We make components for schools and hobby electronics, and want a two-wheeled line-following robot kit with which pupils build their first circuit.
We mould plastics and run presses ourselves; our suppliers cover castings, turned parts, sheet metal, circuit boards, springs, rubber, cut wood, foam and film, motors, fasteners and electronic parts.

1. Volume: 20,000 kits a year.
2. A pupil builds the robot without soldering, with a small cross-head screwdriver and pliers. The circuit stays in view and can be changed. It takes leads of 0.4 to 0.7 mm on a 2.54 mm pitch.
3. It follows a black line 10 mm wide on white paper, on a flat table, in room light up to 500 lx. On fresh cells it runs at 0.15 m/s or more.
4. It runs on 4.5 V from AA cells (IEC LR6), for 5 hours of driving on one set. The cells can't be reached without a tool. One switch stops everything.
5. Pupils will hold the wheels. Each wheel and its drive must bear 0.05 N m, and one wheel may stay held without damage.
6. A short circuit made by a pupil must do no lasting harm to the supply.
7. Size at most 90 mm wide, 115 mm long and 130 mm high, without loose leads. Mass at most 230 g with cells.
8. We will also sell the drives singly. Their output shaft must fit the common hobby wheels: 5.4 mm round, two flats 3.7 mm apart, and a 2 mm screw in its end.
9. Gears are closed off from fingers and dust.

## Design

**What the held wheel and the line ask for**

Driving is light work. At 230 g the robot weighs 2.3 N. If a third of that slides on a rear support with a friction of 0.5, the drag is 0.38 N. On wheels of 19.5 mm radius that is 0.38 × 19.5 / 2 = 3.7 mN m each. The held wheel, at 50 mN m, sizes the gears. A speed of 0.15 m/s means 73 rpm at the wheel.

**The circuit board as the frame**

A solderless breadboard meets the second need. With 270 contacts it measures 89.4 x 51.4 x 8.5 mm over its joining rails, and is one of the largest pieces.

One layout lays it flat on a deck, over the battery box and the gearboxes. That fits the limits and stands lower, but it needs a deck, and the circuit must come off to change cells. Putting the 49 mm wide box between the gearboxes gives 49 + 2 × 18.6 + 2 × 13.4 = 113 mm with the wheels, over the 90 mm allowed.

So the board stands on a short edge and carries everything. A gearbox is taped to each side, and the battery box stands on the left one. The width is 8.5 + 2 × 1.5 + 2 × 18.6 + 2 × 13.4 = 76 mm. The price is a high centre of mass, about 50 mm up and 9 mm behind the axle by estimate.

The rear support could be a castor. With so little drag a bent copper wire does the job: 1.5 mm² solid core, 2.6 mm over its insulation. It passes through both gearboxes and a corner hole of the board, so it also helps to hold them. It then runs under the board's lower rear corner and along the floor as a skid.

**From 8,000 rpm to a walking wheel**

A size 130 motor gives 8,000 rpm free and 1.5 mN m stalled at 4.5 V. Two of them laid end to end along the axle would make the robot 2 × 25 + 8.5 + 2 × 18.6 + 2 × 13.4 = 123 mm wide. They therefore lie along the gearboxes, and a crown gear turns the drive through the right angle.

The stages are 9/27, 11/33, 16/28 and 11/33, which make 47.25 to 1. At 70% efficiency the wheel stalls at 1.5 × 47.25 × 0.7 = 49.6 mN m, about the load that the drive must bear. The 70% is a guess, so this has to be measured.

The last mesh works hardest. The force is 50 / 8.25 = 6.1 N on teeth of module 0.5 and 1.8 mm width. With a form factor of 0.3 the root stress is 6.1 / (1.8 × 0.5 × 0.3) = 23 MPa, about half the yield stress of moist nylon (45 MPa) and a third of acetal's (65 MPa). Creep isn't in this sum. Every mesh pairs acetal with nylon.

All spur stages share two axes 11 mm apart, so two standard 2 mm pins carry the gears. The axle pin is pressed into the output gear and turns in the inner shell. The gear's shaft turns in the outer shell. That bears the axle over 17 mm, although the wheel overhangs.

**Light to motor without a chip**

White paper should give a phototransistor about 0.35 mA, while a running motor takes about 90 mA. That asks for a gain near 260, more than one small transistor gives reliably. Each side therefore has a PNP that drives a 1.5 A NPN. The pupil can follow the signal from sensor to motor part by part, which a programmed chip would hide.

The two sensors stand 14 mm apart and straddle the line, with an infrared lamp between them. White runs a motor and black stops it, so the robot swings back toward the line.

The motor gets the sensor's current times 10 kilohm, less 0.65 V: 2.85 V at 0.35 mA. Its winding takes 0.09 × 11 = 1.0 V of that. At 4.5 V free, 3.84 V of back voltage goes with 8,000 rpm, so 1.85 V gives about 3,900 rpm, or 0.17 m/s.

With a wheel held and its sensor half lit, the NPN turns 0.42 W into heat. Bare, it would run 53 K over the room, too hot to touch, and shed 0.42 / 53 = 7.9 mW/K. So each wears a heat sink: a phosphor bronze strip, 0.3 mm thick and 15 mm wide, bent round the case into two fins. Its 870 mm² at about 8 W/m²K add 7.0 mW/K, and the rise falls to 0.42 / 14.9 = 28 K. That is 53 °C in a room of 25 °C, which doesn't burn in a touch of a few seconds. The fins stand 3.5 mm apart, so a finger meets them and not the case. They point away from the two nearest plugs, which clear the strip by 1.2 mm. The price is some room among the leads, and the type printed on the case is hidden.

The sensor plate is 1.5 mm birch plywood. It is flat with through-cuts only, so a laser makes it without a tool. A ridge in its slot stands 0.2 mm into the board's lower rail and crushes to fit.

**Cells, switch and fuse in one box**

Three LR6 cells lie side by side in a polycarbonate tray. Each has a spring of 0.5 mm wire, pressed from 7.5 to 3.9 mm. At 1.9 N/mm that is 7 N on the contacts. The lid hooks in at its foot and closes with one screw. Switch and fuse sit under a glued cover in the minus lead, so the switch cuts everything.

The resettable fuse holds 0.5 A and trips at 1 A. A short draws 4.5 / 1.1 = 4 A.

**How the pieces are made**

At 20,000 kits the shells, gears, wheels, straps, breadboard and box repay injection moulds. This asks for draft, even walls and few slides. The 46 clips of each board come to 920,000 a year, so they are stamped from phosphor bronze strip in a progressive die. Contact plates and heat sinks are stamped too, and pads and backing are die-cut. Motors, pins, screws, switch, fuse and leaded parts are bought.

**Leads that let go before they break**

Leads end in 0.64 mm pin plugs. A plug should slip out at about 0.5 N. The two battery leads are 1.4 mm thick and pressed into 1.1 mm slots, so a pull doesn't reach the fuse or the contacts.

**Building it and changing cells**

Clips go into the breadboard from behind, and the backing covers them. Each gearbox is loaded from its open side: pins, crown gear, motor, second and third gears, output gear, outer shell, two screws, strap.

Most leaded parts are plugged in, and the heat sinks slid onto their transistors, before the gearmotors are taped on. The skid wire, nose plate and tie wire follow. The battery box is held by a doubled rubber band. It runs under a leg of the upper power transistor, which is drawn out for it with its heat sink and plugged in again. Plugs and wheels come last. For new cells the box is drawn up out of the band and its lid unscrewed.

**Check against the brief**

1. Volume: moulds and dies suit it; press hours and cost have to be worked out.
2. No soldering, circuit in view: met, if the motor and battery leads come soldered on. Screwdriver and pliers are enough if pinions and axle pins come pressed in, leads crimped, and the battery tray fitted with its contacts, switch, fuse and glued cover. Lead sizes are met: 0.8 mm holes 2.54 mm apart pass 0.7 mm, and jaws 0.29 mm apart grip 0.4 mm. The right gearbox hides some contacts of the lowest columns.
3. Line and speed: to be tested. The speed works out at 0.17 m/s on fresh cells and falls as they wear. In 500 lx a sensor over the line may give 0.13 mA, and a motor stands only below 0.15 mA, so the margin is thin. If a wheel creeps, the sensors need a shade, which isn't in the model yet.
4. Supply: 4.5 V, screwed lid and single switch are met. Five hours at 0.22 A take 1.1 Ah; at the rated wheel torque, 0.35 A take 1.75 Ah, near what a cell holds. To be tested.
5. Held wheel: the gear teeth bear 0.05 N m briefly, at half of nylon's yield stress; creep isn't shown. The wheel's socket takes 19 N on 13 mm² of each flat, 1.5 MPa, which is little for ABS. The held motor turns 0.3² × 11 = 1 W into heat. Its transistor would run about 50 K over the room if it were bare, too hot to touch; the heat sink brings that to 28 K by estimate. To be tested with the sensor half lit, and fully lit for the motor and the teeth.
6. Short circuit: to be tested. The fuse trips at 1 A, but until it opens the switch, rated at 3 A, carries 4 A. A switch rated above that must replace it. With both wheels held, 0.6 A lies between its hold and trip currents, so it may open then too.
7. Size and mass: met, at 76 x 101 x 118 mm and 207 g against 90 x 115 x 130 mm and 230 g.
8. Shaft: met, at 5.4 and 3.7 mm; draft takes 0.15 mm off the flats at the tip, so common wheels have to be tried on it. A 1.6 mm hole takes the 2 mm screw.
9. Closed gears: met for fingers, as the gap round the shaft is at most 0.15 mm. Dust has to be tested.

Four more weak spots stay open; the buyer must be asked about them, and no answer is in yet. The lenses clear the floor by 2.7 mm, so the robot needs a flat surface. A bump can tip it forward onto them, which calls for a skid under the nose. The sensors sit 5.5 mm right of the middle, so it tracks the line off centre until the lens holes are moved. No pegs locate the gearmotors, so their alignment depends on the pupil, the tape and the wires; the inner shells should get some.

design.py (build123d, millimetres) builds the pieces and their assembly, and ends with product, the parts list, where each made piece names the folder of its shop programs. Its other words: bodies: what moves as one, the first standing still; joins: how the copies of a body hold; joints: a tree, each at 0 in the pose drawn; holds_by: the pair that keeps a setting, or hand, or load; stops: copies that meet at the end of a range; couples: gears, screws, belts and cables; rolls: how it runs on the floor; cables: drawn only; order: each copy with the way it comes from, and how far; show: about six seconds of the product at work; along: threaded on before the wire is fixed; yearly: how many are made in a year; spec: the ratings, loads, sizes and flows of such a product; drives: what moves each axis. Part 1 of 2:

FILE: design.py
"""Two-wheeled line-following robot: a breadboard on edge, two gearmotors, a battery box and a sensor plate."""
from functools import cache
from math import acos, asin, cos, degrees, pi, radians, sin, tan

from build123d import *

# x runs along the axle to the robot's left; the robot drives toward -y.

DRAFT, FLOOR_R = 0.6, 0.4
CUT = Mode.SUBTRACT

# ---- Breadboard: X along it, Y across toward the rear, Z from its back to its face
GRID = 2.54  # standard contact pitch, 7.62 across the channel
COLUMNS = 23
ROWS = dict(X=7.5, A=5.5, B=4.5, C=3.5, D=2.5, E=1.5, F=-1.5, G=-2.5, H=-3.5, I=-4.5, J=-5.5, Y=-7.5)  # in pitches
RAIL_COLUMNS = [n for n in range(1, COLUMNS + 1) if n % 6]
BOARD_L, BOARD_W, BOARD_T = 83.4, 45.4, 8.5
HOOK_REACH, HOOK_LIP, HOOK_NECK, HOOK_H, HOOK_INSET = 3, 1.5, 2.8, 5.6, 0.3  # the joining rails
FUNNEL, THROAT, FUNNEL_DEPTH = 2, 0.8, 0.9
POCKET_W, POCKET_DEPTH, POCKET_PLAY, POCKET_DRAFT = 1.58, 4.3, 0.4, 0.5  # it centres the clip, and leaves its jaws room to open round 0.7 wire
CHANNEL_L, CHANNEL_W, CHANNEL_DEPTH, CHANNEL_SLOPE = 60.5, 4.8, 2, 28
CORNER_X, CORNER_Y, CORNER_D, CORNER_BORE, CORNER_BORE_DEPTH = 36.6, 16.3, 3.2, 6.3, 4.5
LABEL_X, LABEL_L, LABEL_W, LABEL_DEPTH = 36, 23, 7, 0.3
END_POCKET_FROM, END_POCKET_WALL, END_POCKET_DEPTH, CORNER_BOSS, CORNER_FLOOR = 31, 1.6, 6.3, 4.2, 2.6
BACK_SLOT_W, BACK_SLOT_DEPTH, SIDE_SLOT_W, SIDE_SLOT_Y = 2.4, 5, 1.1, 16.72  # coring behind the channel, and between the clips and each rail
CLIP_T, CLIP_R, CLIP_W, CLIP_GAP = 0.15, 0.3, POCKET_W - 0.02, 0.29  # grips wire of 0.4 to 0.7
CLIP_WAIST, CLIP_FLARE, CLIP_MOUTH = 3.6, 45, THROAT + 0.05  # the mouth is wider than the hole above it, so a square-cut wire lands on the flare
CLIP_SLOT, CLIP_SLOT_FROM = 0.5, 0.6  # slit down to the fold, so that a thick pin doesn't open the jaws beside it
BACKING_T, LEFT_PAD_T, RIGHT_PAD_T = 1, 0.5, 1.5
# Pads of double-sided foam tape, as corners (x, y, radius) on their gearboxes; the left one runs forward to the edge of the backing
LEFT_PAD = [(x, y, 0.6) for x, y in ((25, 11), (-12.5, 11), (-15, 3), (-8, 3), (-8, -4), (9, -10), (17.5, -10), (17.5, -5.5), (25, -5.5))]
RIGHT_PAD = [(x, y, 1) for x, y in ((-7, -10), (25, -10), (25, 5), (17, 5), (17, 10), (0, 10), (-7, 7))]

# ---- Gearbox: origin on the axle in the joint of the shells, X toward the motor, Z outward
CASE_FRONT, CASE_REAR, CASE_H, CASE_HALF, CASE_R, CASE_WALL, CASE_EDGE = 10.5, 26, 22.5, 9.3, 5, 1.3, 0.8
NECK_END, NECK_R, NECK_FLAT = 37.5, 11.15, 8.6
EYE_L, EYE_W, EYE_T, EYE_X, EYE_Z, EYE_D = 4.8, 4.8, 2.6, -12.9, -2.6, 2.6
LUG_X, LUG_L, LUG_W, LUG_H = 30, 4, 5, 1.6
CROSS_X, CROSS_Y, CROSS_D = 20.6, 8.75, 3
CASE_SCREW_X, CASE_SCREW_Y, CASE_SCREW_SINK = 23.2, 5.6, 1.6
PEG_X, PEG_Y, PEG_D, PEG_H = -7.5, 8.2, 1.5, 2
BUMP_D, BUMP_H = 4, 1.2
PIN_D, PIN_L, PIN_Z, PIN_BOSS_D, PIN_PRESS = 2, 16, -6.9, 4.2, 0.03  # ISO 2338 pin, shut in between two blind holes
PIN_SPARE = 0.6  # room over the end of each pin, for the longest that ISO 2338 allows
PIN_SEAT_TOP, PIN_SEAT_PLAY = PIN_Z + PIN_L + PIN_SPARE, 0.04
# The axle is an ISO 2338 pin in the output gear. It runs in the inner shell and the gear's shaft in the outer one, 17 mm over all
AXLE_L, AXLE_Z, AXLE_PRESS, AXLE_FLOAT = 18, -7.7, 0.06, 0.1
AXLE_SEAT_TOP = AXLE_Z + AXLE_L + PIN_SPARE  # the gear is pressed onto the standing pin to a set height, whatever the pin's length
RUN, SHAFT_RUN = 0.1, 0.15  # play on the pins and on the shaft; with all of it taken up the spur stages keep a contact ratio of 1.15
MODULE, PRESSURE_ANGLE, BACKLASH, SHIFT = 0.5, 20, 0.1, 0.35  # the backlash comes off the wheels, so that the pinions keep their tips
TEETH = dict(motor=(9, 27), first=(11, 33), second=(16, 28), third=(11, 33))  # pinion and wheel of each stage
CENTRES = MODULE * sum(TEETH["first"]) / 2
RATIO = {stage: wheel / pinion for stage, (pinion, wheel) in TEETH.items()}
REDUCTION = RATIO["motor"] * RATIO["first"] * RATIO["second"] * RATIO["third"]
CROWN_Z, CROWN_DISC, CROWN_IN, CROWN_OUT, CROWN_TOP = -4.1, 1.1, 6.6, 7.7, 0.7
CROWN_SEAT, STEADY_T = CROWN_Z - 0.05, 1  # the pinion's thrust keeps the crown gear on its boss and on a rib under the mesh
SECOND_Z, THIRD_Z, OUTPUT_Z, FACE_W, END_PLAY = -1.4, 3.2, 5.6, 1.8, 0.15  # undersides of the spur wheels
HUB_D, COLLAR_D, COLLAR_H = 6, 3.6, 0.45  # the gears bear on each other by narrow collars, which leave 0.6 of room at the gates
PINION_X, PINION_L, PINION_SHIFT, PINION_PRESS = 16.6, 3.6, 0.25, 0.05
SHAFT_D, SHAFT_FLATS, SHAFT_END, SHAFT_FLAT_L = 5.4, 3.7, 18.8, 8.5
SMALL_SCREW, WHEEL_SCREW = 1.7, 2
CASE_SCREW_L, LID_SCREW_L, WHEEL_SCREW_L = 12, 8, 8
PILOT = 0.8  # of the screw's diameter

# ---- Motor, size 130: Z along its shaft, front face at 0
MOTOR_X = CASE_REAR + 0.1
MOTOR_D, MOTOR_FLATS, MOTOR_L, CAN_L, CAN_T = 20, 15, 25, 20.5, 0.6
NOSE_D, NOSE_L, TAIL_D, TAIL_L, MOTOR_SHAFT_D, MOTOR_SHAFT_OUT, MOTOR_SHAFT_BACK = 6, 1.6, 10, 2, 2, 9.5, 1.3
ARMATURE_D, ARMATURE_Z, ARMATURE_L, COMMUTATOR_D = 12.6, -15, 10, 3.6
TAG_Y, TAG_Z, TAG_OUT, CAP_R = 7, -21.9, 2, 2
VENT_D, VENT_Z, CAN_TAB_W, CAN_TAB_L = 2.6, -14, 3, 1.8
STRAP_T, STRAP_W, STRAP_PAD_D, STRAP_BAR, STRAP_PLAY = 1, 11.5, 14, 2, 0.25

# ---- Wheel: Z outward from its middle plane
WHEEL_R, TYRE_D, TRACK = 19.5, 2.8, 65
TYRE_STRETCH = 0.35  # on the radius, so that it holds three times its grip on the floor; it is drawn unstretched
RIM_R, RIM_W, DISH_R, DISH_BLEND, WEB_Z, WEB_T = 17.8, 3.6, 15, 0.6, -1.5, 1.2
STUD_PITCH, STUD_D, STUD_BORE, STUD_TOP, WHEEL_RIB = 5.2, 3.8, 1.9, 3.6, 1
WHEEL_HUB_D, WHEEL_HUB_BACK = 7.6, -5.5
WHEEL_TURN = -2 * 360 / TEETH["third"][1]  # how the wheels stand against their gearboxes

# ---- Battery box: X across the cells, Y from the foot up, Z from the tray's floor to the lid
BOX_W, BOX_L, BOX_T, BOX_WALL, BOX_FOOT, BOX_R, BOX_EDGE = 49, 75, 17.5, 1.3, 1.5, 1.5, 1
SEAM_Z, LIP_H, LIP_T, LID_PLAY = 11.5, 0.6, 0.6, 0.15
CELL_D, CELL_L, CELL_PITCH = 14.3, 50.3, 15.6  # IEC LR6, with room for 14.5 x 50.5
CELL_Z = BOX_WALL + CELL_D / 2
PARTITION_Y, PARTITION_T, PARTITION_H, RIB_T, RIB_H = 59.3, 1.2, 11.9, 1, 10.5
CONTACT_T, CONTACT_W, CONTACT_UP, CONTACT_TAG, PIP_D, PIP_H = 0.3, 10, 5, 2.3, 2, 1
SOLDER_TAG = (-1.9, 0.5)  # from the cell's axis up; it reaches over a low rib
BARB_X, BARB_Y, BARB_W, BARB_L, BARB_OUT = 3.8, -4, 1, 2, 0.3  # two lanced barbs a plate, which bite into the ribs in front of it
EYELET_H, EYELET_ROLL = 0.75, 85  # a collar drawn from the plate, and rolled so many degrees over the spring's end coil
CONTACT_Y = BOX_FOOT + RIB_T
BAY_MIDDLE = (BOX_FOOT + PARTITION_Y) / 2
GUARD_IN, GUARD_PLAY = 3.2, 0.1
SPRING_D, SPRING_WIRE, SPRING_COILS, SPRING_FREE = 5, 0.5, 3.5, 7.5
SPRING_L = 2 * (BAY_MIDDLE - CONTACT_Y - CONTACT_T) - PIP_H - CELL_L
TAB_X, TAB_W, TAB_T, TAB_IN = 10, 7, 1.1, 1.2
LID_SCREW_Y, LID_BOSS_D, LID_BOSS_H, LID_SINK = 62.5, 4.6, 1.6, 1.5
GRIP_Y, GRIP_PITCH, GRIP_RIBS = 8, 1.2, 4
SWITCH_X, SWITCH_Z, SWITCH_L, SWITCH_T, SWITCH_H, SWITCH_EARS, SWITCH_PINS = -8.6, 9, 11, 5.7, 5, 19, 3
KNOB, KNOB_OUT, SWITCH_TRAVEL = 3, 2.4, 3
SWITCH_Y = BOX_L - BOX_WALL - 0.1
EXIT_X, EXIT_PITCH, EXIT_Z = 17, 2, 9.3
EXIT_W, EXIT_L = 1.1, 2.2  # each 1.4 lead is pressed into a slot of its own, which holds about 7 N
THUMB_X, THUMB_W, THUMB_Z = 5.5, 7, 8.8
FUSE_X, FUSE_Y, FUSE_D, FUSE_T = 7, 69.5, 7, 2.5
FUSE_Z = SWITCH_Z - 1.5
COVER_T, POST_D, POSTS = 1, 3.6, [(-21.7, 66), (21.7, 71.5)]
BAND_T, BAND_STRAND = 1.1, 1.2
BAND_ON_BOARD, BAND_ON_BOX = (20, 24.2), (48.5, 41.5, 37)  # where it crosses the edges, front to rear

# ---- Sensor plate: origin on its top under the board, X to the left, Y to the rear
PLATE_X, PLATE_W, PLATE_REAR, PLATE_L, PLATE_T, PLATE_R = -5.5, 39, -15.3, 29, 1.5, 3.5
LENS_Y, LENS_PITCH, LENS_HOLE, LASH_X, LASH_D = -34.5, 7, 5.3, 12, 2
SLOT_PLAY, SLOT_LEAD, SLOT_LEAD_ANGLE = 0.3, 1.5, 15
RIDGE_GRIP, RIDGE_BACK_ANGLE = 0.2, 30  # a ridge in the slot crushes to fit the rail, and presses it against the straight flank
LENS_D, FLANGE_D, FLANGE_T, LENS_L, RED_LENS_L = 5, 5.8, 1, 7.6, 8.6  # T-1 3/4 packages
LEG, LEG_LENGTHS = 0.5, (27, 28.6)
SOCKET_Z, SOCKET_H, SOCKET_X, SOCKET_Y = 6.6, 7.8, (-3, 1.3), 5.8  # two-way housing, 2.5 pitch
TWIST_X, TWIST_Y, TWIST_FROM, TWIST_TO, TWIST_PITCH = 3.2, -27.7, 3.2, 10.5, 4.8

# ---- Wires and leaded parts
LEAD_D, HOOKUP_D, HOOKUP_CORE, FLEX_D, LEAD_DEPTH = 0.5, 1.2, 0.6, 1.4, 6.5
PLUG_L, PLUG_W, PLUG_PIN = 13.5, 2.5, 0.64
RESISTOR_L, RESISTOR_D, RESISTOR_Z = 6.3, 2.3, 3
CAPACITOR_D, CAPACITOR_L, CAPACITOR_AT = 5, 11, (29.8, 12.5, 3.2)
RED_LED_AT = (44, 5, 1.8)
TO92_D, TO92_H, TO92_FLAT, TO92_Z = 4.8, 4.6, 1.1, 8.5
SINK_T, SINK_L, SINK_H, SINK_GRIP = 0.3, 11, 15, 0.02  # heat sink of a power transistor; its fins point away from the plugs
SKID_D, SKID_X, SKID_TOP, SKID_FOOT, SKID_END = 2.6, -1.5, 2.5, (29, 55), (2, 62.5, 53)
SKID_CORE, SKID_BARE = 1.38, 0.8
SKID_PROP, SKID_PROP_Y = (-8, 0.5), 21  # its run across under the board's lower rear corner, which stands on the leg
SKID_STAY, SKID_STAY_ALONG = (-18, -10), 31  # its run across under the right gearbox's neck, which keeps the floor's drag from swinging the leg back
SKID_STANDOFF = 0.3  # its bends bear on the lips of both cross holes, and keep the gearmotors from splaying

# ---- How the units stand
BOARD_TILT, DRIVE_TILT, BOX_ALONG = 6.5, 24.5, 24.8
CASE_X = BOARD_T / 2 + RIGHT_PAD_T + CASE_HALF
DRIVE = Pos(0, 0, WHEEL_R) * Rot(DRIVE_TILT, 0, 0)
CROSS_HOLE = (DRIVE * Pos(0, CROSS_X, -CROSS_Y)).position  # in line with the board's lower rear corner hole
UPRIGHT = Pos(CROSS_HOLE) * Rot(BOARD_TILT, 0, 0) * Pos(0, -CORNER_Y, CORNER_X)
BOARD = UPRIGHT * Plane((BOARD_T / 2, 0, 0), x_dir=(0, 0, 1), z_dir=(-1, 0, 0)).location
FACE = BOARD * Pos(0, 0, BOARD_T)
PLATE = UPRIGHT * Pos(0, 0, -BOARD_L / 2)
GEARBOXES = [DRIVE * Plane((s * CASE_X, 0, 0), x_dir=(0, 1, 0), z_dir=(s, 0, 0)).location for s in (1, -1)]  # left, right
MOTORS = [DRIVE * Plane((s * CASE_X, MOTOR_X, 0), x_dir=(s, 0, 0), z_dir=(0, -1, 0)).location for s in (1, -1)]
WHEELS = [g * Pos(0, 0, TRACK / 2 - CASE_X) * Rot(0, 0, WHEEL_TURN) for g in GEARBOXES]
BOX = DRIVE * Plane((BOARD_T / 2 + BACKING_T, BOX_ALONG, CASE_H / 2), x_dir=(0, 1, 0), z_dir=(1, 0, 0)).location


# ================================================================ sketch helpers

def at(frame, x=0, y=0, z=0):
    """A point of a frame, in the product's coordinates."""
    return (frame * Pos(x, y, z)).position


def way(frame, x, y, z):
    return (at(frame, x, y, z) - at(frame)).normalized()


def within(frame, point):
    """A point of the product, in a frame's coordinates."""
    return (frame.inverse() * Pos(point)).position


def level(z, up=1):
    """The sketch plane at height z, facing up or down."""
    return Plane((0, 0, z), x_dir=(up, 0, 0), z_dir=(0, 0, up))


def rect(x0, x1, y0, y1, z=0, up=1, r=0):
    with BuildSketch(level(z, up)) as s:
        with Locations((up * (x0 + x1) / 2, (y0 + y1) / 2)):
            Rectangle(abs(x1 - x0), abs(y1 - y0))
        if r:
            fillet(s.vertices(), r)
    return s.sketch


def discs(d, z=0, up=1, spots=((0, 0),)):
    with BuildSketch(level(z, up)) as s:
        with Locations(*[(up * x, y) for x, y in spots]):
            Circle(d / 2)
    return s.sketch


def pads(length, width, z, up, spots):
    with BuildSketch(level(z, up)) as s:
        with Locations(*[(up * x, y) for x, y in spots]):
            Rectangle(length, width)
    return s.sketch


def flatted(d, flats, z=0, up=1, turn=0):
    """A circle with two flats."""
    with BuildSketch(level(z, up)) as s:
        Circle(d / 2)
        Rectangle(flats, 2 * d, rotation=turn, mode=Mode.INTERSECT)
    return s.sketch


def blank(corners):
    """A flat outline through corners (x, y, radius), counter-clockwise."""
    with BuildSketch() as s:
        Polygon(*[c[:2] for c in corners], align=None)
        for x, y, r in corners:
            fillet(s.vertices().sort_by_distance((x, y, 0))[0], r)
    return s.sketch


def oblong(x0, x1, y0, y1, r):
    return [(x0, y0, r), (x1, y0, r), (x1, y1, r), (x0, y1, r)]


def pair(x, y):
    return [(x, y), (x, -y)]


def pocket(outline, depth, up=1):
    """The core of a moulded pocket, drafted and rounded at its floor."""
    with BuildPart() as p:
        extrude(outline, depth, taper=DRAFT)
        fillet(p.faces().sort_by(Axis.Z)[-1 if up > 0 else 0].edges(), FLOOR_R)
    return p.part


def bent_wire(points, d, radius):
    """Section and path of a round wire that is bent at the given corners."""
    with BuildLine() as path:
        FilletPolyline(*points, radius=radius)
    with BuildSketch(Plane(points[0], z_dir=Vector(points[1]) - Vector(points[0]))) as section:
        Circle(d / 2)
    return section.sketch, path.wire()


def hole(name):
    """Where a contact such as "J21" lies on the board."""
    return ((int(name[1:]) - (COLUMNS + 1) / 2) * GRID, ROWS[name[0]] * GRID)


def span(first, second):
    return tuple(b - a for a, b in zip(hole(first), hole(second)))


def plugged(name):
    return FACE * Pos(*hole(name))


# ================================================================ breadboard

CLIP_SPOTS = [hole(f"{row}{n}") for row in "CH" for n in range(1, COLUMNS + 1)]
RAIL_SPOTS = [hole(f"{row}{(COLUMNS + 1) // 2}") for row in "XY"]
CORNERS = [*pair(CORNER_X, CORNER_Y), *pair(-CORNER_X, CORNER_Y)]


def clip_length(ways):
    return ways * GRID - CLIP_SLOT


@cache
def make_breadboard():
    x, y = BOARD_L / 2, BOARD_W / 2
    contacts = [hole(f"{row}{n}") for row in ROWS for n in (RAIL_COLUMNS if row in "XY" else range(1, COLUMNS + 1))]
    with BuildPart() as p:
        extrude(rect(-x - 1, x, -y - 1, y), BOARD_T, taper=DRAFT)
        extrude(rect(-x, x + 1, -y, y + 1, BOARD_T, -1), BOARD_T, taper=DRAFT, mode=Mode.INTERSECT)
        # joining rails: at the back on the top and rear edges, at the face on the other two
        for side, z in ((1, 0), (-1, BOARD_T)):
            for inner, height in ((-1, HOOK_NECK), (HOOK_REACH - HOOK_LIP, HOOK_H)):
                extrude(rect(side * (x + inner), side * (x + HOOK_REACH), HOOK_INSET - y, y - HOOK_INSET, z, side), height, taper=DRAFT)
                extrude(rect(HOOK_INSET - x, x - HOOK_INSET, side * (y + inner), side * (y + HOOK_REACH), z, side), height, taper=DRAFT)
        extrude(rect(-CHANNEL_L / 2, CHANNEL_L / 2, -CHANNEL_W / 2, CHANNEL_W / 2, BOARD_T, -1), CHANNEL_DEPTH, taper=CHANNEL_SLOPE, mode=CUT)
        with BuildSketch(level(BOARD_T)) as label:
            with Locations((LABEL_X, 0)):
                Rectangle(LABEL_W, LABEL_L)
            chamfer(label.vertices(), 1.8)
        extrude(amount=-LABEL_DEPTH, mode=CUT)
        # cored out from behind
        for side in (1, -1):
            add(pocket(rect(side * END_POCKET_FROM, side * (x - END_POCKET_WALL), END_POCKET_WALL - y, y - END_POCKET_WALL, r=1), END_POCKET_DEPTH), mode=CUT)
        for cx, cy in CORNERS:
            sx, sy = cx / CORNER_X, cy / CORNER_Y
            extrude(rect(cx - sx * CORNER_BOSS, sx * (x - 0.3), cy - sy * CORNER_BOSS, sy * (y - 0.3), END_POCKET_DEPTH, -1, r=2), END_POCKET_DEPTH - CORNER_FLOOR, taper=DRAFT)
        extrude(discs(CORNER_D + 2.4, CORNER_FLOOR, -1, CORNERS), CORNER_FLOOR, taper=DRAFT)
        extrude(discs(CORNER_BORE, BOARD_T, -1, CORNERS), CORNER_BORE_DEPTH, taper=1, mode=CUT)
        extrude(discs(CORNER_D, 0, 1, CORNERS), BOARD_T, taper=DRAFT, mode=CUT)
        extrude(pads(clip_length(COLUMNS), BACK_SLOT_W, 0, 1, [(0, 0)]), BACK_SLOT_DEPTH, taper=DRAFT, mode=CUT)
        extrude(pads(clip_length(COLUMNS), SIDE_SLOT_W, 0, 1, pair(0, SIDE_SLOT_Y)), END_POCKET_DEPTH, taper=POCKET_DRAFT, mode=CUT)
        extrude(pads(POCKET_W, clip_length(5) + POCKET_PLAY, 0, 1, CLIP_SPOTS), POCKET_DEPTH, taper=POCKET_DRAFT, mode=CUT)
        extrude(pads(clip_length(COLUMNS) + POCKET_PLAY, POCKET_W, 0, 1, RAIL_SPOTS), POCKET_DEPTH, taper=POCKET_DRAFT, mode=CUT)
        # 270 contact holes with their lead-in
        with BuildPart(mode=Mode.PRIVATE) as funnel:
            loft([pads(size, size, z, 1, [(0, 0)]) for size, z in ((THROAT, POCKET_DEPTH - 0.1), (THROAT, BOARD_T - FUNNEL_DEPTH), (FUNNEL, BOARD_T))], ruled=True)
        with Locations(*contacts):
            add(funnel.part, mode=CUT)
    return p.part


# The middle line of a clip's section: foot of a jaw, its waist and its flared tip
CLIP_FOOT = ((CLIP_W - CLIP_T) / 2 + 0.055, CLIP_T / 2)
CLIP_NIP = ((CLIP_GAP + CLIP_T) / 2 - 0.025, CLIP_WAIST)
CLIP_TIP = ((CLIP_MOUTH + CLIP_T * cos(radians(CLIP_FLARE))) / 2 - CLIP_NIP[0]) / sin(radians(CLIP_FLARE))
CLIP_END = (CLIP_NIP[0] + CLIP_TIP * sin(radians(CLIP_FLARE)), CLIP_WAIST + CLIP_TIP * cos(radians(CLIP_FLARE)))


def clip(ways):
    """A folded channel along X, slit into one pair of jaws for each contact."""
    jaw = [CLIP_FOOT, CLIP_NIP, CLIP_END]
    with BuildPart() as p:
        with BuildLine(Plane.YZ) as middle:
            FilletPolyline(*[(-y, z) for y, z in jaw[::-1]], *jaw, radius=CLIP_R + CLIP_T / 2)
        path = middle.wire()
        with BuildSketch(Plane(path @ 0, x_dir=(1, 0, 0), z_dir=path % 0)):
            Rectangle(clip_length(ways), CLIP_T)
        sweep(path=path)
        with BuildSketch(level(CLIP_SLOT_FROM)):
            with GridLocations(GRID, 0, ways - 1, 1):
                Rectangle(CLIP_SLOT, 2 * CLIP_W)
        extrude(amount=POCKET_DEPTH, mode=CUT)
    return p.part


@cache
def make_clip():
    return clip(5)


@cache
def make_rail_strip():
    return clip(COLUMNS)


BACKING = oblong(0.2 - BOARD_L / 2, BOARD_L / 2 - 0.2, 0.1 - BOARD_W / 2, BOARD_W / 2 - 0.1, 0.5)
BACKING_HOLES = pair(-CORNER_X, CORNER_Y)  # for the tie wire and the skid wire


@cache
def make_backing():
    with BuildPart() as p:
        extrude(blank(BACKING), BACKING_T)
        extrude(discs(CORNER_D, 0, 1, BACKING_HOLES), BACKING_T, mode=CUT)
    return p.part


@cache
def make_left_pad():
    with BuildPart() as p:
        extrude(blank(LEFT_PAD), LEFT_PAD_T)
    return p.part


@cache
def make_right_pad():
    with BuildPart() as p:
        extrude(blank(RIGHT_PAD), RIGHT_PAD_T)
    return p.part


# ================================================================ gearmotor

CASE_FLOOR = CASE_HALF - CASE_WALL
CASE_SCREWS, CROSS_HOLES, PEGS = pair(CASE_SCREW_X, CASE_SCREW_Y), pair(CROSS_X, CROSS_Y), pair(PEG_X, PEG_Y)
SEAT_PLAY = 0.05  # round the motor


def case_outline(inset, up):
    with BuildSketch(level(0, up)) as s:
        with Locations((up * (CASE_REAR - CASE_FRONT) / 2, 0)):
            Rectangle(CASE_FRONT + CASE_REAR - 2 * inset, CASE_H - 2 * inset)
        fillet(s.vertices().group_by(Axis.X)[0 if up > 0 else -1], CASE_R - inset)
    return s.sketch


def gear_room():
    """The room for the gears, less the blocks for screws, cross holes and pegs."""
    block_x, block_y = CROSS_X - CROSS_D / 2 - 1, CASE_SCREW_Y - 2.2
    with BuildSketch(level(0, -1)) as s:
        with BuildSketch(mode=Mode.PRIVATE) as flat:
            add(case_outline(CASE_WALL, 1))
            for y in (1, -1):
                with BuildSketch(mode=CUT):
                    Polygon(*[(block_x, y * CASE_H), (block_x, y * (CROSS_Y - 1.2)), (CASE_SCREW_X - 1, y * block_y), (CASE_REAR, y * block_y), (CASE_REAR, y * CASE_H)][::y], align=None)
                add(rect(-CASE_FRONT - 2, PEG_X + 1.7, y * (PEG_Y - 1.7), y * CASE_H, r=1.6), mode=CUT)
        add(flat.sketch, rotation=180)
    return s.sketch


def neck(radius, flat, start, end, up):
    """Half of a round barrel along X with a flat on it."""
    with BuildPart() as p:
        extrude(rect(start, end, -CASE_H, CASE_H, 0, up), flat, taper=DRAFT)
        Cylinder(radius, 4 * end, rotation=(0, 90, 0), mode=Mode.INTERSECT)
    return p.part


def half_shell(up):
    """What both shells share; the outer one (up = 1) lies above the joint, the inner one below."""
    with BuildPart() as p:
        extrude(case_outline(0, up), CASE_HALF, taper=DRAFT)
        fillet(p.faces().sort_by(Axis.Z)[-1 if up > 0 else 0].edges(), CASE_EDGE)
        add(neck(NECK_R, NECK_FLAT, CASE_REAR - 1, NECK_END, up))
        with BuildSketch(Plane.XZ):  # the lug, with a ramp for the strap
            root, top = up * (NECK_FLAT - 0.5), up * (NECK_FLAT + LUG_H)
            Polygon(*[(LUG_X, root), (LUG_X + LUG_L, root), (LUG_X + LUG_L, up * NECK_FLAT), (LUG_X + LUG_L / 3, top), (LUG_X, top)][::up], align=None)
        extrude(amount=LUG_W / 2, both=True)
        add(pocket(gear_room(), CASE_FLOOR, -1), rotation=(180 if up > 0 else 0, 0, 0), mode=CUT)
        add(neck(MOTOR_D / 2 + SEAT_PLAY, MOTOR_FLATS / 2 + SEAT_PLAY, CASE_REAR, NECK_END + 1, up), mode=CUT)
        with Locations((CASE_REAR, 0, 0)):
            Cylinder(NOSE_D / 2 + SEAT_PLAY, 4 * CASE_WALL, rotation=(0, 90, 0), mode=CUT)
        extrude(discs(CROSS_D + 0.2, 0, up, CROSS_HOLES), CASE_HALF, taper=DRAFT, mode=CUT)
    return p.part


def eye_outline():
    return rect(-CASE_FRONT - EYE_L, 0.8 - CASE_FRONT, -EYE_W / 2, EYE_W / 2, EYE_Z + EYE_T / 2, -1, r=0.6)


@cache
def make_inner_shell():
    with BuildPart() as p:
        add(half_shell(-1))
        extrude(eye_outline(), EYE_T, taper=DRAFT)
        extrude(rect(-CASE_FRONT - 0.1, 0.8 - CASE_FRONT, -EYE_W / 2, EYE_W / 2, EYE_Z + EYE_T / 2), -EYE_Z - EYE_T / 2, taper=2)
        extrude(discs(EYE_D, 0, -1, [(EYE_X, 0)]), CASE_HALF, mode=CUT)
        # the axle's bearing, the seat of the gear pin, and the rib that steadies the crown gear
        for x, top, bore, floor in ((0, SECOND_Z - END_PLAY, PIN_D + RUN, AXLE_Z - AXLE_FLOAT), (CENTRES, CROWN_SEAT, PIN_D - PIN_PRESS, PIN_Z)):
            extrude(discs(PIN_BOSS_D, -CASE_FLOOR, 1, [(x, 0)]), CASE_FLOOR + top, taper=DRAFT)
            extrude(discs(bore, floor, 1, [(x, 0)]), -floor, mode=CUT)
            extrude(discs(bore + 0.5, top, -1, [(x, 0)]), 0.3, taper=45, mode=CUT)
        extrude(rect(CENTRES + CROWN_IN, CASE_REAR - CASE_WALL / 2, -STEADY_T / 2, STEADY_T / 2, -CASE_FLOOR), CASE_FLOOR + CROWN_SEAT, taper=DRAFT)
        extrude(discs(PEG_D, 0, 1, PEGS), PEG_H, taper=3)
        extrude(discs(PILOT * SMALL_SCREW + 0.05, 0, -1, CASE_SCREWS), CASE_FLOOR - 1, taper=DRAFT, mode=CUT)
    return p.part


THIRD_TOP = OUTPUT_Z + FACE_W + 0.1
HUB_Z = CROWN_TOP + COLLAR_H + END_PLAY  # the foot of the third gear's hub


@cache
def make_outer_shell():
    with BuildPart() as p:
        add(half_shell(1))
        extrude(discs(BUMP_D, CASE_HALF, 1, [(CENTRES, 0)]), BUMP_H, taper=5)
        extrude(discs(PIN_BOSS_D, CASE_FLOOR, -1, [(CENTRES, 0)]), CASE_FLOOR - THIRD_TOP - END_PLAY)
        extrude(discs(SHAFT_D + 3, CASE_FLOOR, -1), CASE_FLOOR - OUTPUT_Z - FACE_W - END_PLAY)
        extrude(discs(PIN_D + PIN_SEAT_PLAY, PIN_SEAT_TOP, -1, [(CENTRES, 0)]), 3, mode=CUT)
        extrude(discs(PIN_D + 0.6, THIRD_TOP + END_PLAY, 1, [(CENTRES, 0)]), 0.3, taper=45, mode=CUT)
        extrude(discs(SHAFT_D + SHAFT_RUN, CASE_HALF, -1), 3, mode=CUT)
        extrude(discs(SHAFT_D + SHAFT_RUN + 0.6, OUTPUT_Z + FACE_W + END_PLAY), 0.32, taper=45, mode=CUT)
        extrude(discs(PEG_D + 0.1, 0, 1, PEGS), PEG_H + 3, taper=DRAFT, mode=CUT)
        extrude(discs(2, CASE_HALF, -1, PEGS), 0.3, mode=CUT)
        extrude(discs(SMALL_SCREW + 0.4, 0, 1, CASE_SCREWS), CASE_HALF, taper=DRAFT, mode=CUT)
        extrude(discs(2 * SMALL_SCREW + 0.2, CASE_HALF, -1, CASE_SCREWS), CASE_SCREW_SINK, taper=1, mode=CUT)
    return p.part


def half_tooth(teeth, shift, r):
    """Half the angle that an involute tooth takes at radius r, in radians. Pinions are shifted out, and wheels in."""
    alpha = radians(PRESSURE_ANGLE)
    there = acos(min(1, MODULE * teeth / 2 * cos(alpha) / r))
    thickness = MODULE * (pi / 2 + 2 * shift * tan(alpha)) - (BACKLASH if shift < 0 else 0)
    return thickness / (MODULE * teeth) + tan(alpha) - alpha - tan(there) + there


def spur(teeth, shift, z, turn=0):
    """An involute wheel with rounded roots and a tooth on +X, turned by so many pitches."""
    pitch = MODULE * teeth / 2
    root, tip = pitch + MODULE * (shift - 1.25), pitch + MODULE * (shift + 1)
    start, gullet = pitch * cos(radians(PRESSURE_ANGLE)), root + MODULE / 4
    radii = [start + (tip - start) * k / 3 for k in range(4)]
    polar = lambda r, a: (r * cos(a), r * sin(a))
    with BuildSketch(level(z)) as s:
        with BuildLine():
            for k in range(teeth):
                a, step = 2 * pi * (k + turn) / teeth, 2 * pi / teeth
                foot = half_tooth(teeth, shift, start)
                for side in (-1, 1):
                    Spline(*[polar(r, a + side * half_tooth(teeth, shift, r)) for r in radii])
                    Line(polar(gullet, a + side * foot), polar(start, a + side * foot))
                land = half_tooth(teeth, shift, tip)
                ThreePointArc(polar(tip, a - land), polar(tip, a), polar(tip, a + land))
                ThreePointArc(polar(gullet, a + foot), polar(root, a + step / 2), polar(gullet, a + step - foot))
        make_face()
    return s.sketch


def crown_tooth(r):
    """Section of a crown tooth at radius r: the rack that the motor pinion would roll on there."""
    pinion, crown = TEETH["motor"]
    rolling = r * pinion / crown
    slope = tan(acos(MODULE * pinion / 2 * cos(radians(PRESSURE_ANGLE)) / rolling))
    half = pi * r / crown - rolling * half_tooth(pinion, PINION_SHIFT, rolling) - BACKLASH / 2
    foot, tip = CROWN_Z + CROWN_DISC, -MODULE * (pinion / 2 + PINION_SHIFT - 0.8)
    width = lambda z: max(half - (z + rolling) * slope, 0.08)
    with BuildSketch(Plane.YZ.offset(r)) as s:
        Polygon((-width(foot), foot - 0.1), (width(foot), foot - 0.1), (width(foot), foot), (width(tip), tip), (-width(tip), tip), (-width(foot), foot), align=None)
    return s.sketch


@cache
def make_motor_pinion():
    with BuildPart() as p:
        extrude(spur(TEETH["motor"][0], PINION_SHIFT, 0), PINION_L)
        extrude(discs(MOTOR_SHAFT_D - PINION_PRESS), PINION_L, mode=CUT)
        extrude(discs(MOTOR_SHAFT_D + 0.3), 0.2, taper=45, mode=CUT)
    return p.part


@cache
def make_crown_gear():
    with BuildPart() as p:
        extrude(discs(2 * CROWN_OUT + 0.3, CROWN_Z), CROWN_DISC)
        with BuildPart(mode=Mode.PRIVATE) as tooth:
            loft([crown_tooth(CROWN_IN), crown_tooth(CROWN_OUT)], ruled=True)
        with PolarLocations(0, TEETH["motor"][1]):
            add(tooth.part)
        extrude(spur(TEETH["first"][0], SHIFT, CROWN_Z + CROWN_DISC), CROWN_TOP - CROWN_Z - CROWN_DISC)
        extrude(discs(COLLAR_D, CROWN_TOP), COLLAR_H)
        extrude(discs(PIN_D + RUN, CROWN_Z), PIN_L, mode=CUT)
    return p.part


@cache
def make_second_gear():
    with BuildPart() as p:
        extrude(spur(TEETH["first"][1], -SHIFT, SECOND_Z), FACE_W)
        extrude(spur(TEETH["second"][0], SHIFT / 2, SECOND_Z + FACE_W), THIRD_Z - SECOND_Z)
        extrude(discs(COLLAR_D, THIRD_Z + FACE_W), OUTPUT_Z - END_PLAY - THIRD_Z - FACE_W)
        extrude(discs(PIN_D + RUN, SECOND_Z), PIN_L, mode=CUT)
    return p.part


@cache
def make_third_gear():
    with BuildPart() as p:
        extrude(spur(TEETH["second"][1], -SHIFT / 2, THIRD_Z, turn=0.5), FACE_W)
        extrude(spur(TEETH["third"][0], SHIFT, THIRD_Z + FACE_W), THIRD_TOP - THIRD_Z - FACE_W)
        extrude(discs(HUB_D, THIRD_Z, -1), THIRD_Z - HUB_Z, taper=1)
        extrude(discs(PIN_D + RUN, CROWN_Z), PIN_L, mode=CUT)
    return p.part


@cache
def make_output_gear():
    shoulder = SHAFT_END - SHAFT_FLAT_L
    with BuildPart() as p:
        extrude(spur(TEETH["third"][1], -SHIFT, OUTPUT_Z), FACE_W)
        extrude(discs(SHAFT_D, OUTPUT_Z + FACE_W), shoulder - OUTPUT_Z - FACE_W)
        extrude(flatted(SHAFT_D, SHAFT_FLATS, shoulder), SHAFT_FLAT_L, taper=0.5)
        chamfer(p.faces().sort_by(Axis.Z)[-1].edges(), 0.3)
        extrude(discs(PIN_D - AXLE_PRESS, OUTPUT_Z), AXLE_SEAT_TOP - OUTPUT_Z, mode=CUT)
        extrude(discs(PIN_D + 0.4, OUTPUT_Z), 0.3, taper=45, mode=CUT)
        extrude(discs(PILOT * WHEEL_SCREW, SHAFT_END, -1), WHEEL_SCREW_L - 1, mode=CUT)
    return p.part


def dowel(length):
    with BuildPart() as p:
        extrude(discs(PIN_D), length)
        chamfer(p.edges().filter_by(GeomType.CIRCLE), 0.2)
    return p.part


@cache
def make_gear_pin():
    return dowel(PIN_L)


@cache
def make_axle_pin():
    return dowel(AXLE_L)


def can_tabs():
    """The two tabs of the can that are bent into the end cap."""
    return pads(CAN_TAB_W, CAN_T, -CAN_L, -1, pair(0, (MOTOR_D - CAN_T) / 2)), CAN_TAB_L


@cache
def make_motor_can():
    """The steel can with its front bush."""
    with BuildPart() as p:
        extrude(flatted(MOTOR_D, MOTOR_FLATS, 0, -1), CAN_L)
        fillet(p.faces().sort_by(Axis.Z)[-1].edges(), 0.8)
        extrude(discs(NOSE_D), NOSE_L)
        extrude(flatted(MOTOR_D - 2 * CAN_T, MOTOR_FLATS - 2 * CAN_T, -CAN_T, -1), CAN_L, mode=CUT)
        extrude(discs(MOTOR_SHAFT_D + 0.06, NOSE_L, -1), 3, mode=CUT)
        extrude(*can_tabs())
        with Locations((0, 0, VENT_Z)):
            Cylinder(VENT_D / 2, MOTOR_D, rotation=(0, 90, 0), mode=CUT)
    return p.part


@cache
def make_motor_magnet():
    with BuildPart() as p:
        extrude(flatted(MOTOR_D - 2 * CAN_T, MOTOR_FLATS - 3, ARMATURE_Z - 1), ARMATURE_L + 2)
        extrude(discs(ARMATURE_D + 0.8, -MOTOR_L), MOTOR_L, mode=CUT)
        extrude(rect(-MOTOR_D, MOTOR_D, -MOTOR_D, 4, -MOTOR_L), MOTOR_L, mode=CUT)
    return p.part


def brush_outline(z):
    """A leaf that lies on the commutator and runs out through the cap as a solder tag."""
    r = COMMUTATOR_D / 2 + 0.02
    with BuildSketch(level(z)) as s:
        with BuildLine() as line:
            Polyline((2, r + 0.1), (-2, r + 0.1), (-4.5, TAG_Y - 1), (-MOTOR_FLATS / 2 + 1, TAG_Y), (-MOTOR_FLATS / 2 - TAG_OUT, TAG_Y))
            offset(line.wire(), 0.1)
        make_face()
    return s.sketch


@cache
def make_motor_brush():
    with BuildPart() as p:
        extrude(brush_outline(-0.9), 1.8)
    return p.part


BRUSHES = [Pos(0, 0, TAG_Z), Pos(0, 0, TAG_Z) * Rot(180, 0, 0)]


@cache
def make_motor_cap():
    """The nylon end cap with the rear bush."""
    with BuildPart() as p:
        extrude(flatted(MOTOR_D, MOTOR_FLATS, -CAN_L, -1), MOTOR_L - CAN_L)
        fillet(p.faces().sort_by(Axis.Z)[0].edges(), CAP_R)
        extrude(discs(TAIL_D, -MOTOR_L, -1), TAIL_L)
        extrude(flatted(MOTOR_D - 3, MOTOR_FLATS - 3, -CAN_L, -1), MOTOR_L - CAN_L - 1, mode=CUT)
        extrude(discs(MOTOR_SHAFT_D + 0.06, -CAN_L, -1), 10, mode=CUT)
        extrude(*can_tabs(), mode=CUT)
        with Locations(*BRUSHES):
            add(make_motor_brush(), mode=CUT)
    return p.part


@cache
def make_motor_rotor():
    """Shaft, three wound poles and commutator."""
    with BuildPart() as p:
        with BuildSketch(level(ARMATURE_Z)):
            Circle(ARMATURE_D / 2)
            Circle(ARMATURE_D / 2 - 1, mode=CUT)
            with Locations(Rot(0, 0, 60)):
                with PolarLocations(ARMATURE_D / 2, 3):
                    Rectangle(3, 1.6, mode=CUT)
            with PolarLocations(ARMATURE_D / 4 - 0.2, 3):
                Rectangle(ARMATURE_D / 2 - 0.4, 2)
        extrude(amount=ARMATURE_L)
        with BuildSketch(level(ARMATURE_Z - 2)):
            with PolarLocations(3.2, 3):
                RectangleRounded(2.8, 5, 0.8)
        extrude(amount=ARMATURE_L + 4)
        extrude(discs(COMMUTATOR_D, 1.2 - MOTOR_L), MOTOR_L - 1.2 - CAN_T - 0.2)
        back = -MOTOR_L - TAIL_L - MOTOR_SHAFT_BACK
        extrude(discs(MOTOR_SHAFT_D, back), MOTOR_SHAFT_OUT - back)
        with BuildSketch(level(MOTOR_SHAFT_OUT - 0.5)):  # straight knurl; its crests, 2.15 across, cut into the pinion
            with PolarLocations(MOTOR_SHAFT_D / 2, 12):
                Rectangle(0.2, 0.2, rotation=45)
        extrude(amount=0.5 - PINION_L, mode=CUT)
    return p.part


STRAP_END = MOTOR_X + MOTOR_L
STRAP_TIP = LUG_X - STRAP_PLAY - STRAP_BAR
STRAP_STEP = NECK_END + 0.4


def strap_profile(out):
    """The U of the strap seen from above: its inside."""
    lean = tan(radians(DRAFT))
    on_motor, on_neck = MOTOR_FLATS / 2 + out, NECK_FLAT + out
    corner = [(STRAP_END + out, on_motor), (STRAP_STEP + 1.5 + out / 3, on_motor + lean * (STRAP_END - STRAP_STEP)),
              (STRAP_STEP + out / 3, on_neck), (STRAP_TIP, on_neck + lean * (STRAP_STEP - STRAP_TIP))]
    with BuildSketch(Plane.XZ) as s:
        Polygon(*corner, *[(x, -z) for x, z in corner[::-1]], align=None)
        fillet(s.vertices().group_by(Axis.X)[-1], CAP_R + out)
    return s.sketch


def strap_width():
    with BuildSketch(Plane.YZ.offset(STRAP_TIP)) as s:
        Rectangle(STRAP_W + 0.5, 2 * CASE_H)
    return s.sketch


def strap_pad():
    """The swelling round the motor's rear boss."""
    with BuildSketch(Plane.YZ.offset(STRAP_END)) as s:
        Circle(STRAP_PAD_D / 2)
        Rectangle(STRAP_PAD_D + 1, MOTOR_FLATS - 2 * CAP_R - 0.2, mode=Mode.INTERSECT)
    return s.sketch


def strap_window():
    return rect(LUG_X - STRAP_PLAY, LUG_X + LUG_L + 1.2, -LUG_W / 2 - 0.3, LUG_W / 2 + 0.3, r=0.4)


@cache
def make_motor_strap():
    with BuildPart() as p:
        extrude(strap_profile(STRAP_T), STRAP_W, both=True)
        extrude(strap_profile(0), STRAP_W, both=True, mode=CUT)
        extrude(strap_width(), STRAP_END, taper=DRAFT, mode=Mode.INTERSECT)
        extrude(strap_pad(), STRAP_T)
        with BuildSketch(Plane.YZ.offset(STRAP_END)):
            Circle(TAIL_D / 2 + 0.1)
        extrude(amount=STRAP_T, mode=CUT)
        extrude(strap_window(), CASE_H, both=True, mode=CUT)
    return p.part


def screw(d, length):
    """A pan-head screw for plastics, with its cross recess."""
    head_r, head_h = 0.95 * d, 0.83 * d
    with BuildPart() as p:
        with BuildSketch(Plane.XZ):
            with BuildLine():
                Polyline((0.68 * head_r, head_h), (0, head_h), (0, -length), (0.1 * d, -length), (d / 2, 0.8 * d - length), (d / 2, 0), (head_r, 0), (head_r, head_h / 2))
                RadiusArc((head_r, head_h / 2), (0.68 * head_r, head_h), -head_h * 0.6)
            make_face()
        revolve(axis=Axis.Z)
        for size in ((1.15 * d, 0.28 * d), (0.28 * d, 1.15 * d)):
            extrude(pads(*size, head_h, -1, [(0, 0)]), 0.6 * head_h, taper=8, mode=CUT)
    return p.part


@cache
def make_case_screw():
    return screw(SMALL_SCREW, CASE_SCREW_L)


@cache
def make_lid_screw():
    return screw(SMALL_SCREW, LID_SCREW_L)


@cache
def make_wheel_screw():
    return screw(WHEEL_SCREW, WHEEL_SCREW_L)


# ================================================================ wheel

SOCKET_FLOOR = CASE_X + SHAFT_END - TRACK / 2
STUDS = [(k * STUD_PITCH * x, k * STUD_PITCH * y) for k in (1, 2) for x, y in ((1, 0), (0, 1), (-1, 0), (0, -1))]

@cache
def make_wheel():
    floor = WEB_Z + WEB_T
    with BuildPart() as p:
        with BuildSketch(Plane.XZ) as section:
            dish = [(DISH_R, RIM_W / 2), (DISH_R - 0.3, floor)]
            Polygon((0, WEB_Z), (DISH_R - 0.8, WEB_Z), (DISH_R - 0.5, -RIM_W / 2), (RIM_R, -RIM_W / 2), (RIM_R, RIM_W / 2), *dish, (0, floor), align=None)
            fillet([section.vertices().sort_by_distance((*corner, 0))[0] for corner in dish], DISH_BLEND)
            with Locations((WHEEL_R - TYRE_D / 2 + TYRE_STRETCH, 0)):
                Circle(TYRE_D / 2, mode=CUT)
        revolve(axis=Axis.Z)
        for size in ((2 * DISH_R + 0.4, WHEEL_RIB), (WHEEL_RIB, 2 * DISH_R + 0.4)):
            extrude(pads(*size, floor, 1, [(0, 0)]), RIM_W / 2 - 0.3 - floor, taper=1)
        extrude(discs(WHEEL_HUB_D, floor), STUD_TOP - floor, taper=1)
        extrude(discs(WHEEL_HUB_D, WEB_Z, -1), WEB_Z - WHEEL_HUB_BACK, taper=1)
        extrude(discs(STUD_D, floor, 1, STUDS), STUD_TOP - floor, taper=1)
        extrude(discs(STUD_BORE, STUD_TOP, -1, STUDS), STUD_TOP - floor, taper=1, mode=CUT)
        # the socket follows the drafted flats of the shaft
        narrowing = 2 * tan(radians(0.5)) * (SHAFT_FLAT_L - SOCKET_FLOOR + WHEEL_HUB_BACK) - 0.06
        extrude(flatted(SHAFT_D - narrowing, SHAFT_FLATS - narrowing, WHEEL_HUB_BACK), SOCKET_FLOOR - WHEEL_HUB_BACK, taper=0.5, mode=CUT)
        extrude(flatted(SHAFT_D + 0.6, SHAFT_FLATS + 0.6, WHEEL_HUB_BACK), 0.35, taper=45, mode=CUT)
        extrude(discs(WHEEL_SCREW + 0.3, SOCKET_FLOOR), STUD_TOP, mode=CUT)
    return p.part


@cache
def make_tyre():
    with BuildPart() as p:
        Torus(WHEEL_R - TYRE_D / 2, TYRE_D / 2)
    return p.part


# ================================================================ battery box

BOX_IN = BOX_W / 2 - BOX_WALL
LID_Z, LID_FOOT = BOX_T - BOX_WALL, BOX_FOOT + 0.1
ENDS = [Pos(), Pos(0, 2 * BAY_MIDDLE) * Rot(0, 0, 180)]  # the foot of the cell bay, and its head turned about
EXITS = [EXIT_X - EXIT_PITCH / 2, EXIT_X + EXIT_PITCH / 2]  # black, red
NOTCHES = [(SWITCH_X, KNOB + SWITCH_TRAVEL + 0.6, SWITCH_Z - KNOB / 2 - 0.2), *[(x, EXIT_W, EXIT_Z) for x in EXITS]]
WIRE_WAY = 1.6


def box_outline(inset, z, up, foot=0):
    return rect(inset - BOX_W / 2, BOX_W / 2 - inset, foot, BOX_L - inset, z, up, r=max(BOX_R - inset, 0.4))


def head_notch(x, width, floor):
    return rect(x - width / 2, x + width / 2, BOX_L - EXIT_L - 0.2, BOX_L + 1, SEAM_Z + LIP_H, -1), SEAM_Z + LIP_H - floor


def thumb_hollow():
    """For a thumb nail, under the lid's edge."""
    return rect(THUMB_X - THUMB_W / 2, THUMB_X + THUMB_W / 2, BOX_L - 0.4, BOX_L + 1, SEAM_Z, -1, r=0.4), SEAM_Z - THUMB_Z


def tab_slots():
    return pads(TAB_W + 0.4, 2 * BOX_FOOT + 0.2, LID_Z + LID_PLAY, -1, [(TAB_X, 0), (-TAB_X, 0)]), TAB_T + 2 * LID_PLAY


def lid_tabs():
    tip, root = LID_FOOT - TAB_IN, CONTACT_Y + 0.7
    return pads(TAB_W, root - tip, LID_Z, -1, [(x, (root + tip) / 2) for x in (TAB_X, -TAB_X)])


def contact_ribs():
    """The ribs at one end of the cells, which hold a bridge (two cells) and an end contact (one)."""
    front = CONTACT_Y + CONTACT_T + GUARD_PLAY
    side = CONTACT_W / 2 + GUARD_PLAY
    with BuildSketch() as s:
        for x in (-CELL_PITCH, 0, CELL_PITCH):
            add(rect(x - RIB_T / 2, x + RIB_T / 2, BOX_FOOT - 0.5, CONTACT_Y))
        for cell, way_out in ((-CELL_PITCH, -1), (0, 1), (CELL_PITCH, -1), (CELL_PITCH, 1)):  # behind the barbs
            add(rect(cell + way_out * (BARB_X - BARB_W / 2), cell + way_out * (side + 0.2), BOX_FOOT - 0.5, CONTACT_Y))
        for x0, x1 in ((-CELL_PITCH - side - RIB_T, -CELL_PITCH - GUARD_IN), (GUARD_IN - CELL_PITCH, -GUARD_IN),
                       (GUARD_IN, CELL_PITCH - GUARD_IN), (CELL_PITCH + GUARD_IN, BOX_IN - WIRE_WAY)):
            add(rect(x0, x1, front, front + RIB_T))
        for x in (-CELL_PITCH - side - RIB_T, side, CELL_PITCH - side - RIB_T):
            add(rect(x, x + RIB_T, BOX_FOOT - 0.5, front + RIB_T))
    return s.sketch


def tag_rib():
    """The low rib beside an end contact, under its solder tag."""
    return rect(CELL_PITCH + CONTACT_W / 2 + GUARD_PLAY, BOX_IN - WIRE_WAY, BOX_FOOT - 0.5, CONTACT_Y + CONTACT_T + GUARD_PLAY + RIB_T)


@cache
def make_battery_tray():
    guard = CONTACT_Y + CONTACT_T + GUARD_PLAY + RIB_T / 2
    switch_back, switch_floor = SWITCH_Y - SWITCH_H - 0.1, SWITCH_Z - SWITCH_T / 2
    with BuildPart() as p:
        extrude(box_outline(0, SEAM_Z, -1), SEAM_Z, taper=DRAFT)
        fillet(p.faces().sort_by(Axis.Z)[0].edges(), BOX_EDGE)
        extrude(box_outline(BOX_WALL - LIP_T, SEAM_Z, 1, foot=0.5), LIP_H)
        extrude(box_outline(BOX_WALL, SEAM_Z, -1, foot=BOX_FOOT), SEAM_Z - BOX_WALL, taper=DRAFT, mode=CUT)
        extrude(box_outline(BOX_WALL, SEAM_Z, 1, foot=BOX_FOOT), LIP_H, mode=CUT)
        # the foot wall has the full height, and two slots for the lid's tabs
        with BuildSketch(level(SEAM_Z)) as foot:
            with Locations((0, BOX_FOOT / 2)):
                Rectangle(BOX_W, BOX_FOOT)
            fillet(foot.vertices().group_by(Axis.Y)[0], BOX_R - 0.3)
        extrude(amount=BOX_T - SEAM_Z, taper=DRAFT)
        extrude(*tab_slots(), mode=CUT)
        # partition, with a way for a lead at each side
        extrude(rect(WIRE_WAY - BOX_IN, BOX_IN - WIRE_WAY, PARTITION_Y, PARTITION_Y + PARTITION_T, BOX_WALL), PARTITION_H - BOX_WALL, taper=DRAFT)
        for end in ENDS:
            extrude(Pos(0, 0, BOX_WALL) * end * contact_ribs(), RIB_H - BOX_WALL, taper=DRAFT)
            extrude(Pos(0, 0, BOX_WALL) * end * tag_rib(), CELL_Z + SOLDER_TAG[0] - 0.4 - BOX_WALL, taper=DRAFT)
        for x in (-CELL_PITCH / 2, CELL_PITCH / 2):
            extrude(rect(x - RIB_T / 2 - 0.05, x + RIB_T / 2 + 0.05, guard, 2 * BAY_MIDDLE - guard, BOX_WALL), RIB_H - BOX_WALL, taper=DRAFT)
        extrude(discs(LID_BOSS_D, BOX_WALL, 1, [(0, LID_SCREW_Y)]), LID_Z - LID_BOSS_H - BOX_WALL, taper=DRAFT)
        extrude(discs(PILOT * SMALL_SCREW + 0.1, LID_Z, -1, [(0, LID_SCREW_Y)]), LID_Z - 2, taper=0.5, mode=CUT)
        # the switch lies on two ribs, between two corner posts
        for s in (1, -1):
            end = SWITCH_X + s * (SWITCH_L / 2 + 0.05)
            extrude(rect(end - s * 2.2, end - s * 1.2, switch_back - 0.5, BOX_L - BOX_WALL / 2, BOX_WALL), switch_floor - BOX_WALL, taper=DRAFT)
            extrude(rect(end - s * 1.9, end + s * 1.2, switch_back - 1.2, switch_back, BOX_WALL), PARTITION_H - BOX_WALL, taper=DRAFT)
            extrude(rect(end, end + s * 1.2, switch_back - 1.2, switch_back + 2, BOX_WALL), PARTITION_H - BOX_WALL, taper=DRAFT)
        # the fuse stands in the fork of a rib
        for y0, y1, top in ((FUSE_Y - FUSE_T / 2 - 2, FUSE_Y - FUSE_T / 2, FUSE_Z + 2), (FUSE_Y - FUSE_T, FUSE_Y + FUSE_T, FUSE_Z - FUSE_D / 2),
                            (FUSE_Y + FUSE_T / 2, BOX_L - BOX_WALL / 2, FUSE_Z + 2)):
            extrude(rect(FUSE_X - RIB_T / 2, FUSE_X + RIB_T / 2, y0, y1, BOX_WALL), top - BOX_WALL, taper=DRAFT)
        # the head wall is thicker where it grips the leads; two hollow posts carry the bay cover
        extrude(rect(EXITS[0] - EXIT_PITCH, BOX_IN + 0.2, BOX_L - EXIT_L, BOX_L - BOX_WALL + 0.2, BOX_WALL), PARTITION_H - BOX_WALL, taper=DRAFT)
        extrude(discs(POST_D, BOX_WALL, 1, POSTS), PARTITION_H - BOX_WALL, taper=DRAFT)
        extrude(discs(POST_D / 2, PARTITION_H, -1, POSTS), PARTITION_H - BOX_WALL, taper=DRAFT, mode=CUT)
        for notch in NOTCHES:
            extrude(*head_notch(*notch), taper=1, mode=CUT)
        extrude(*thumb_hollow(), mode=CUT)
    return p.part


@cache
def make_battery_lid():
    hold = CELL_Z + CONTACT_UP + 0.15
    with BuildPart() as p:
        extrude(box_outline(0, SEAM_Z, 1, foot=-5), BOX_T - SEAM_Z, taper=DRAFT)
        fillet(p.faces().sort_by(Axis.Z)[-1].edges(), BOX_EDGE)
        extrude(box_outline(BOX_WALL, SEAM_Z, 1, foot=-3), LID_Z - SEAM_Z, taper=DRAFT, mode=CUT)
        extrude(box_outline(BOX_WALL - LIP_T - LID_PLAY, SEAM_Z, 1, foot=-3), LIP_H + LID_PLAY, mode=CUT)
        extrude(rect(-BOX_W, BOX_W, LID_FOOT, 2 * BOX_L, SEAM_Z), BOX_T, taper=DRAFT, mode=Mode.INTERSECT)
        extrude(lid_tabs(), TAB_T)
        for y in (CONTACT_Y, 2 * BAY_MIDDLE - CONTACT_Y - CONTACT_T):  # ribs that keep the contacts down
            extrude(rect(-CELL_PITCH - 2, CELL_PITCH + 2, y - 0.3, y + 0.7, LID_Z, -1), LID_Z - hold, taper=1)
        extrude(discs(6, LID_Z, -1, [(0, LID_SCREW_Y)]), LID_BOSS_H, taper=2)
        extrude(discs(SMALL_SCREW + 0.3, BOX_T, -1, [(0, LID_SCREW_Y)]), BOX_T, mode=CUT)
        extrude(discs(2 * SMALL_SCREW + 0.6, BOX_T, -1, [(0, LID_SCREW_Y)]), LID_SINK, taper=3, mode=CUT)
        for k in range(GRIP_RIBS):
            y = GRIP_Y + k * GRIP_PITCH
            extrude(rect(-4, 4, y, y + 0.6, BOX_T), 0.25, taper=20)
    return p.part


def bay_cover_outline():
    """It fits inside the walls, and is notched round the screw boss."""
    x, top, r = BOX_IN - 0.15, BOX_L - BOX_WALL - 0.15, LID_BOSS_D / 2 + 0.1
    return [(-x, PARTITION_Y, 0.5), (-r, PARTITION_Y, 0.5), (-r, LID_SCREW_Y + r, r - 0.1), (r, LID_SCREW_Y + r, r - 0.1), (r, PARTITION_Y, 0.5),
            (x, PARTITION_Y, 0.5), (x, top, 0.5), (-x, top, 0.5)]


@cache
def make_bay_cover():
    with BuildPart() as p:
        extrude(blank(bay_cover_outline()), COVER_T)
    return p.part


def contact_outline(cells):
    """Corners (x, y, radius) of a flat contact, about the axis of its first cell."""
    w, down, far = CONTACT_W / 2, BOX_WALL - CELL_Z, (cells - 1) * CELL_PITCH
    low, high = SOLDER_TAG
    tag = [(-w, high, 0.3), (-w - CONTACT_TAG, high, 0.3), (-w - CONTACT_TAG, low, 0.3), (-w, low, 0.3)]
    return [(far + w, down, 0.5), (far + w, CONTACT_UP, 4), (-w, CONTACT_UP, 4), *(tag if cells == 1 else []), (-w, down, 0.5)]


# The poles that each plate meets, from its first cell on
POLES = dict(end="+", spring="-", bridge="-+", head_bridge="+-")
EYELET_D = SPRING_D - 2 * SPRING_WIRE - CONTACT_T
BARB_RISE = degrees(asin(BARB_OUT / BARB_L))


def pole_spots(poles, sign):
    return [(k * CELL_PITCH, 0) for k, pole in enumerate(poles) if pole == sign]


def barb_spots(poles):
    """The middles of the two barbs; their roots are toward the tray's floor."""
    return [(x, BARB_Y - BARB_L / 2) for x in (-BARB_X, (len(poles) - 1) * CELL_PITCH + BARB_X)]


def eyelet(rolled=True):
    """The collar that a spring is put on, as drawn from the plate at z = 0, or with its rim rolled over the end coil."""
    wire, wall = SPRING_WIRE / 2, CONTACT_T / 2
    with BuildPart() as p:
        with BuildSketch(Plane.XZ):
            with Locations((EYELET_D / 2, 0)):
                Rectangle(wall, wire if rolled else EYELET_H, align=Align.MIN)
            if rolled:
                with BuildSketch(mode=Mode.PRIVATE) as rim:
                    Circle(wire + wall)
                    Circle(wire, mode=CUT)
                    Polygon((0, 0), (-cos(radians(EYELET_ROLL)), sin(radians(EYELET_ROLL))), (-1, 1), (-1, 0), align=None, mode=Mode.INTERSECT)
                with Locations((SPRING_D / 2 - wire, wire)):
                    add(rim.sketch)
        revolve(axis=Axis.Z)
    return p.part
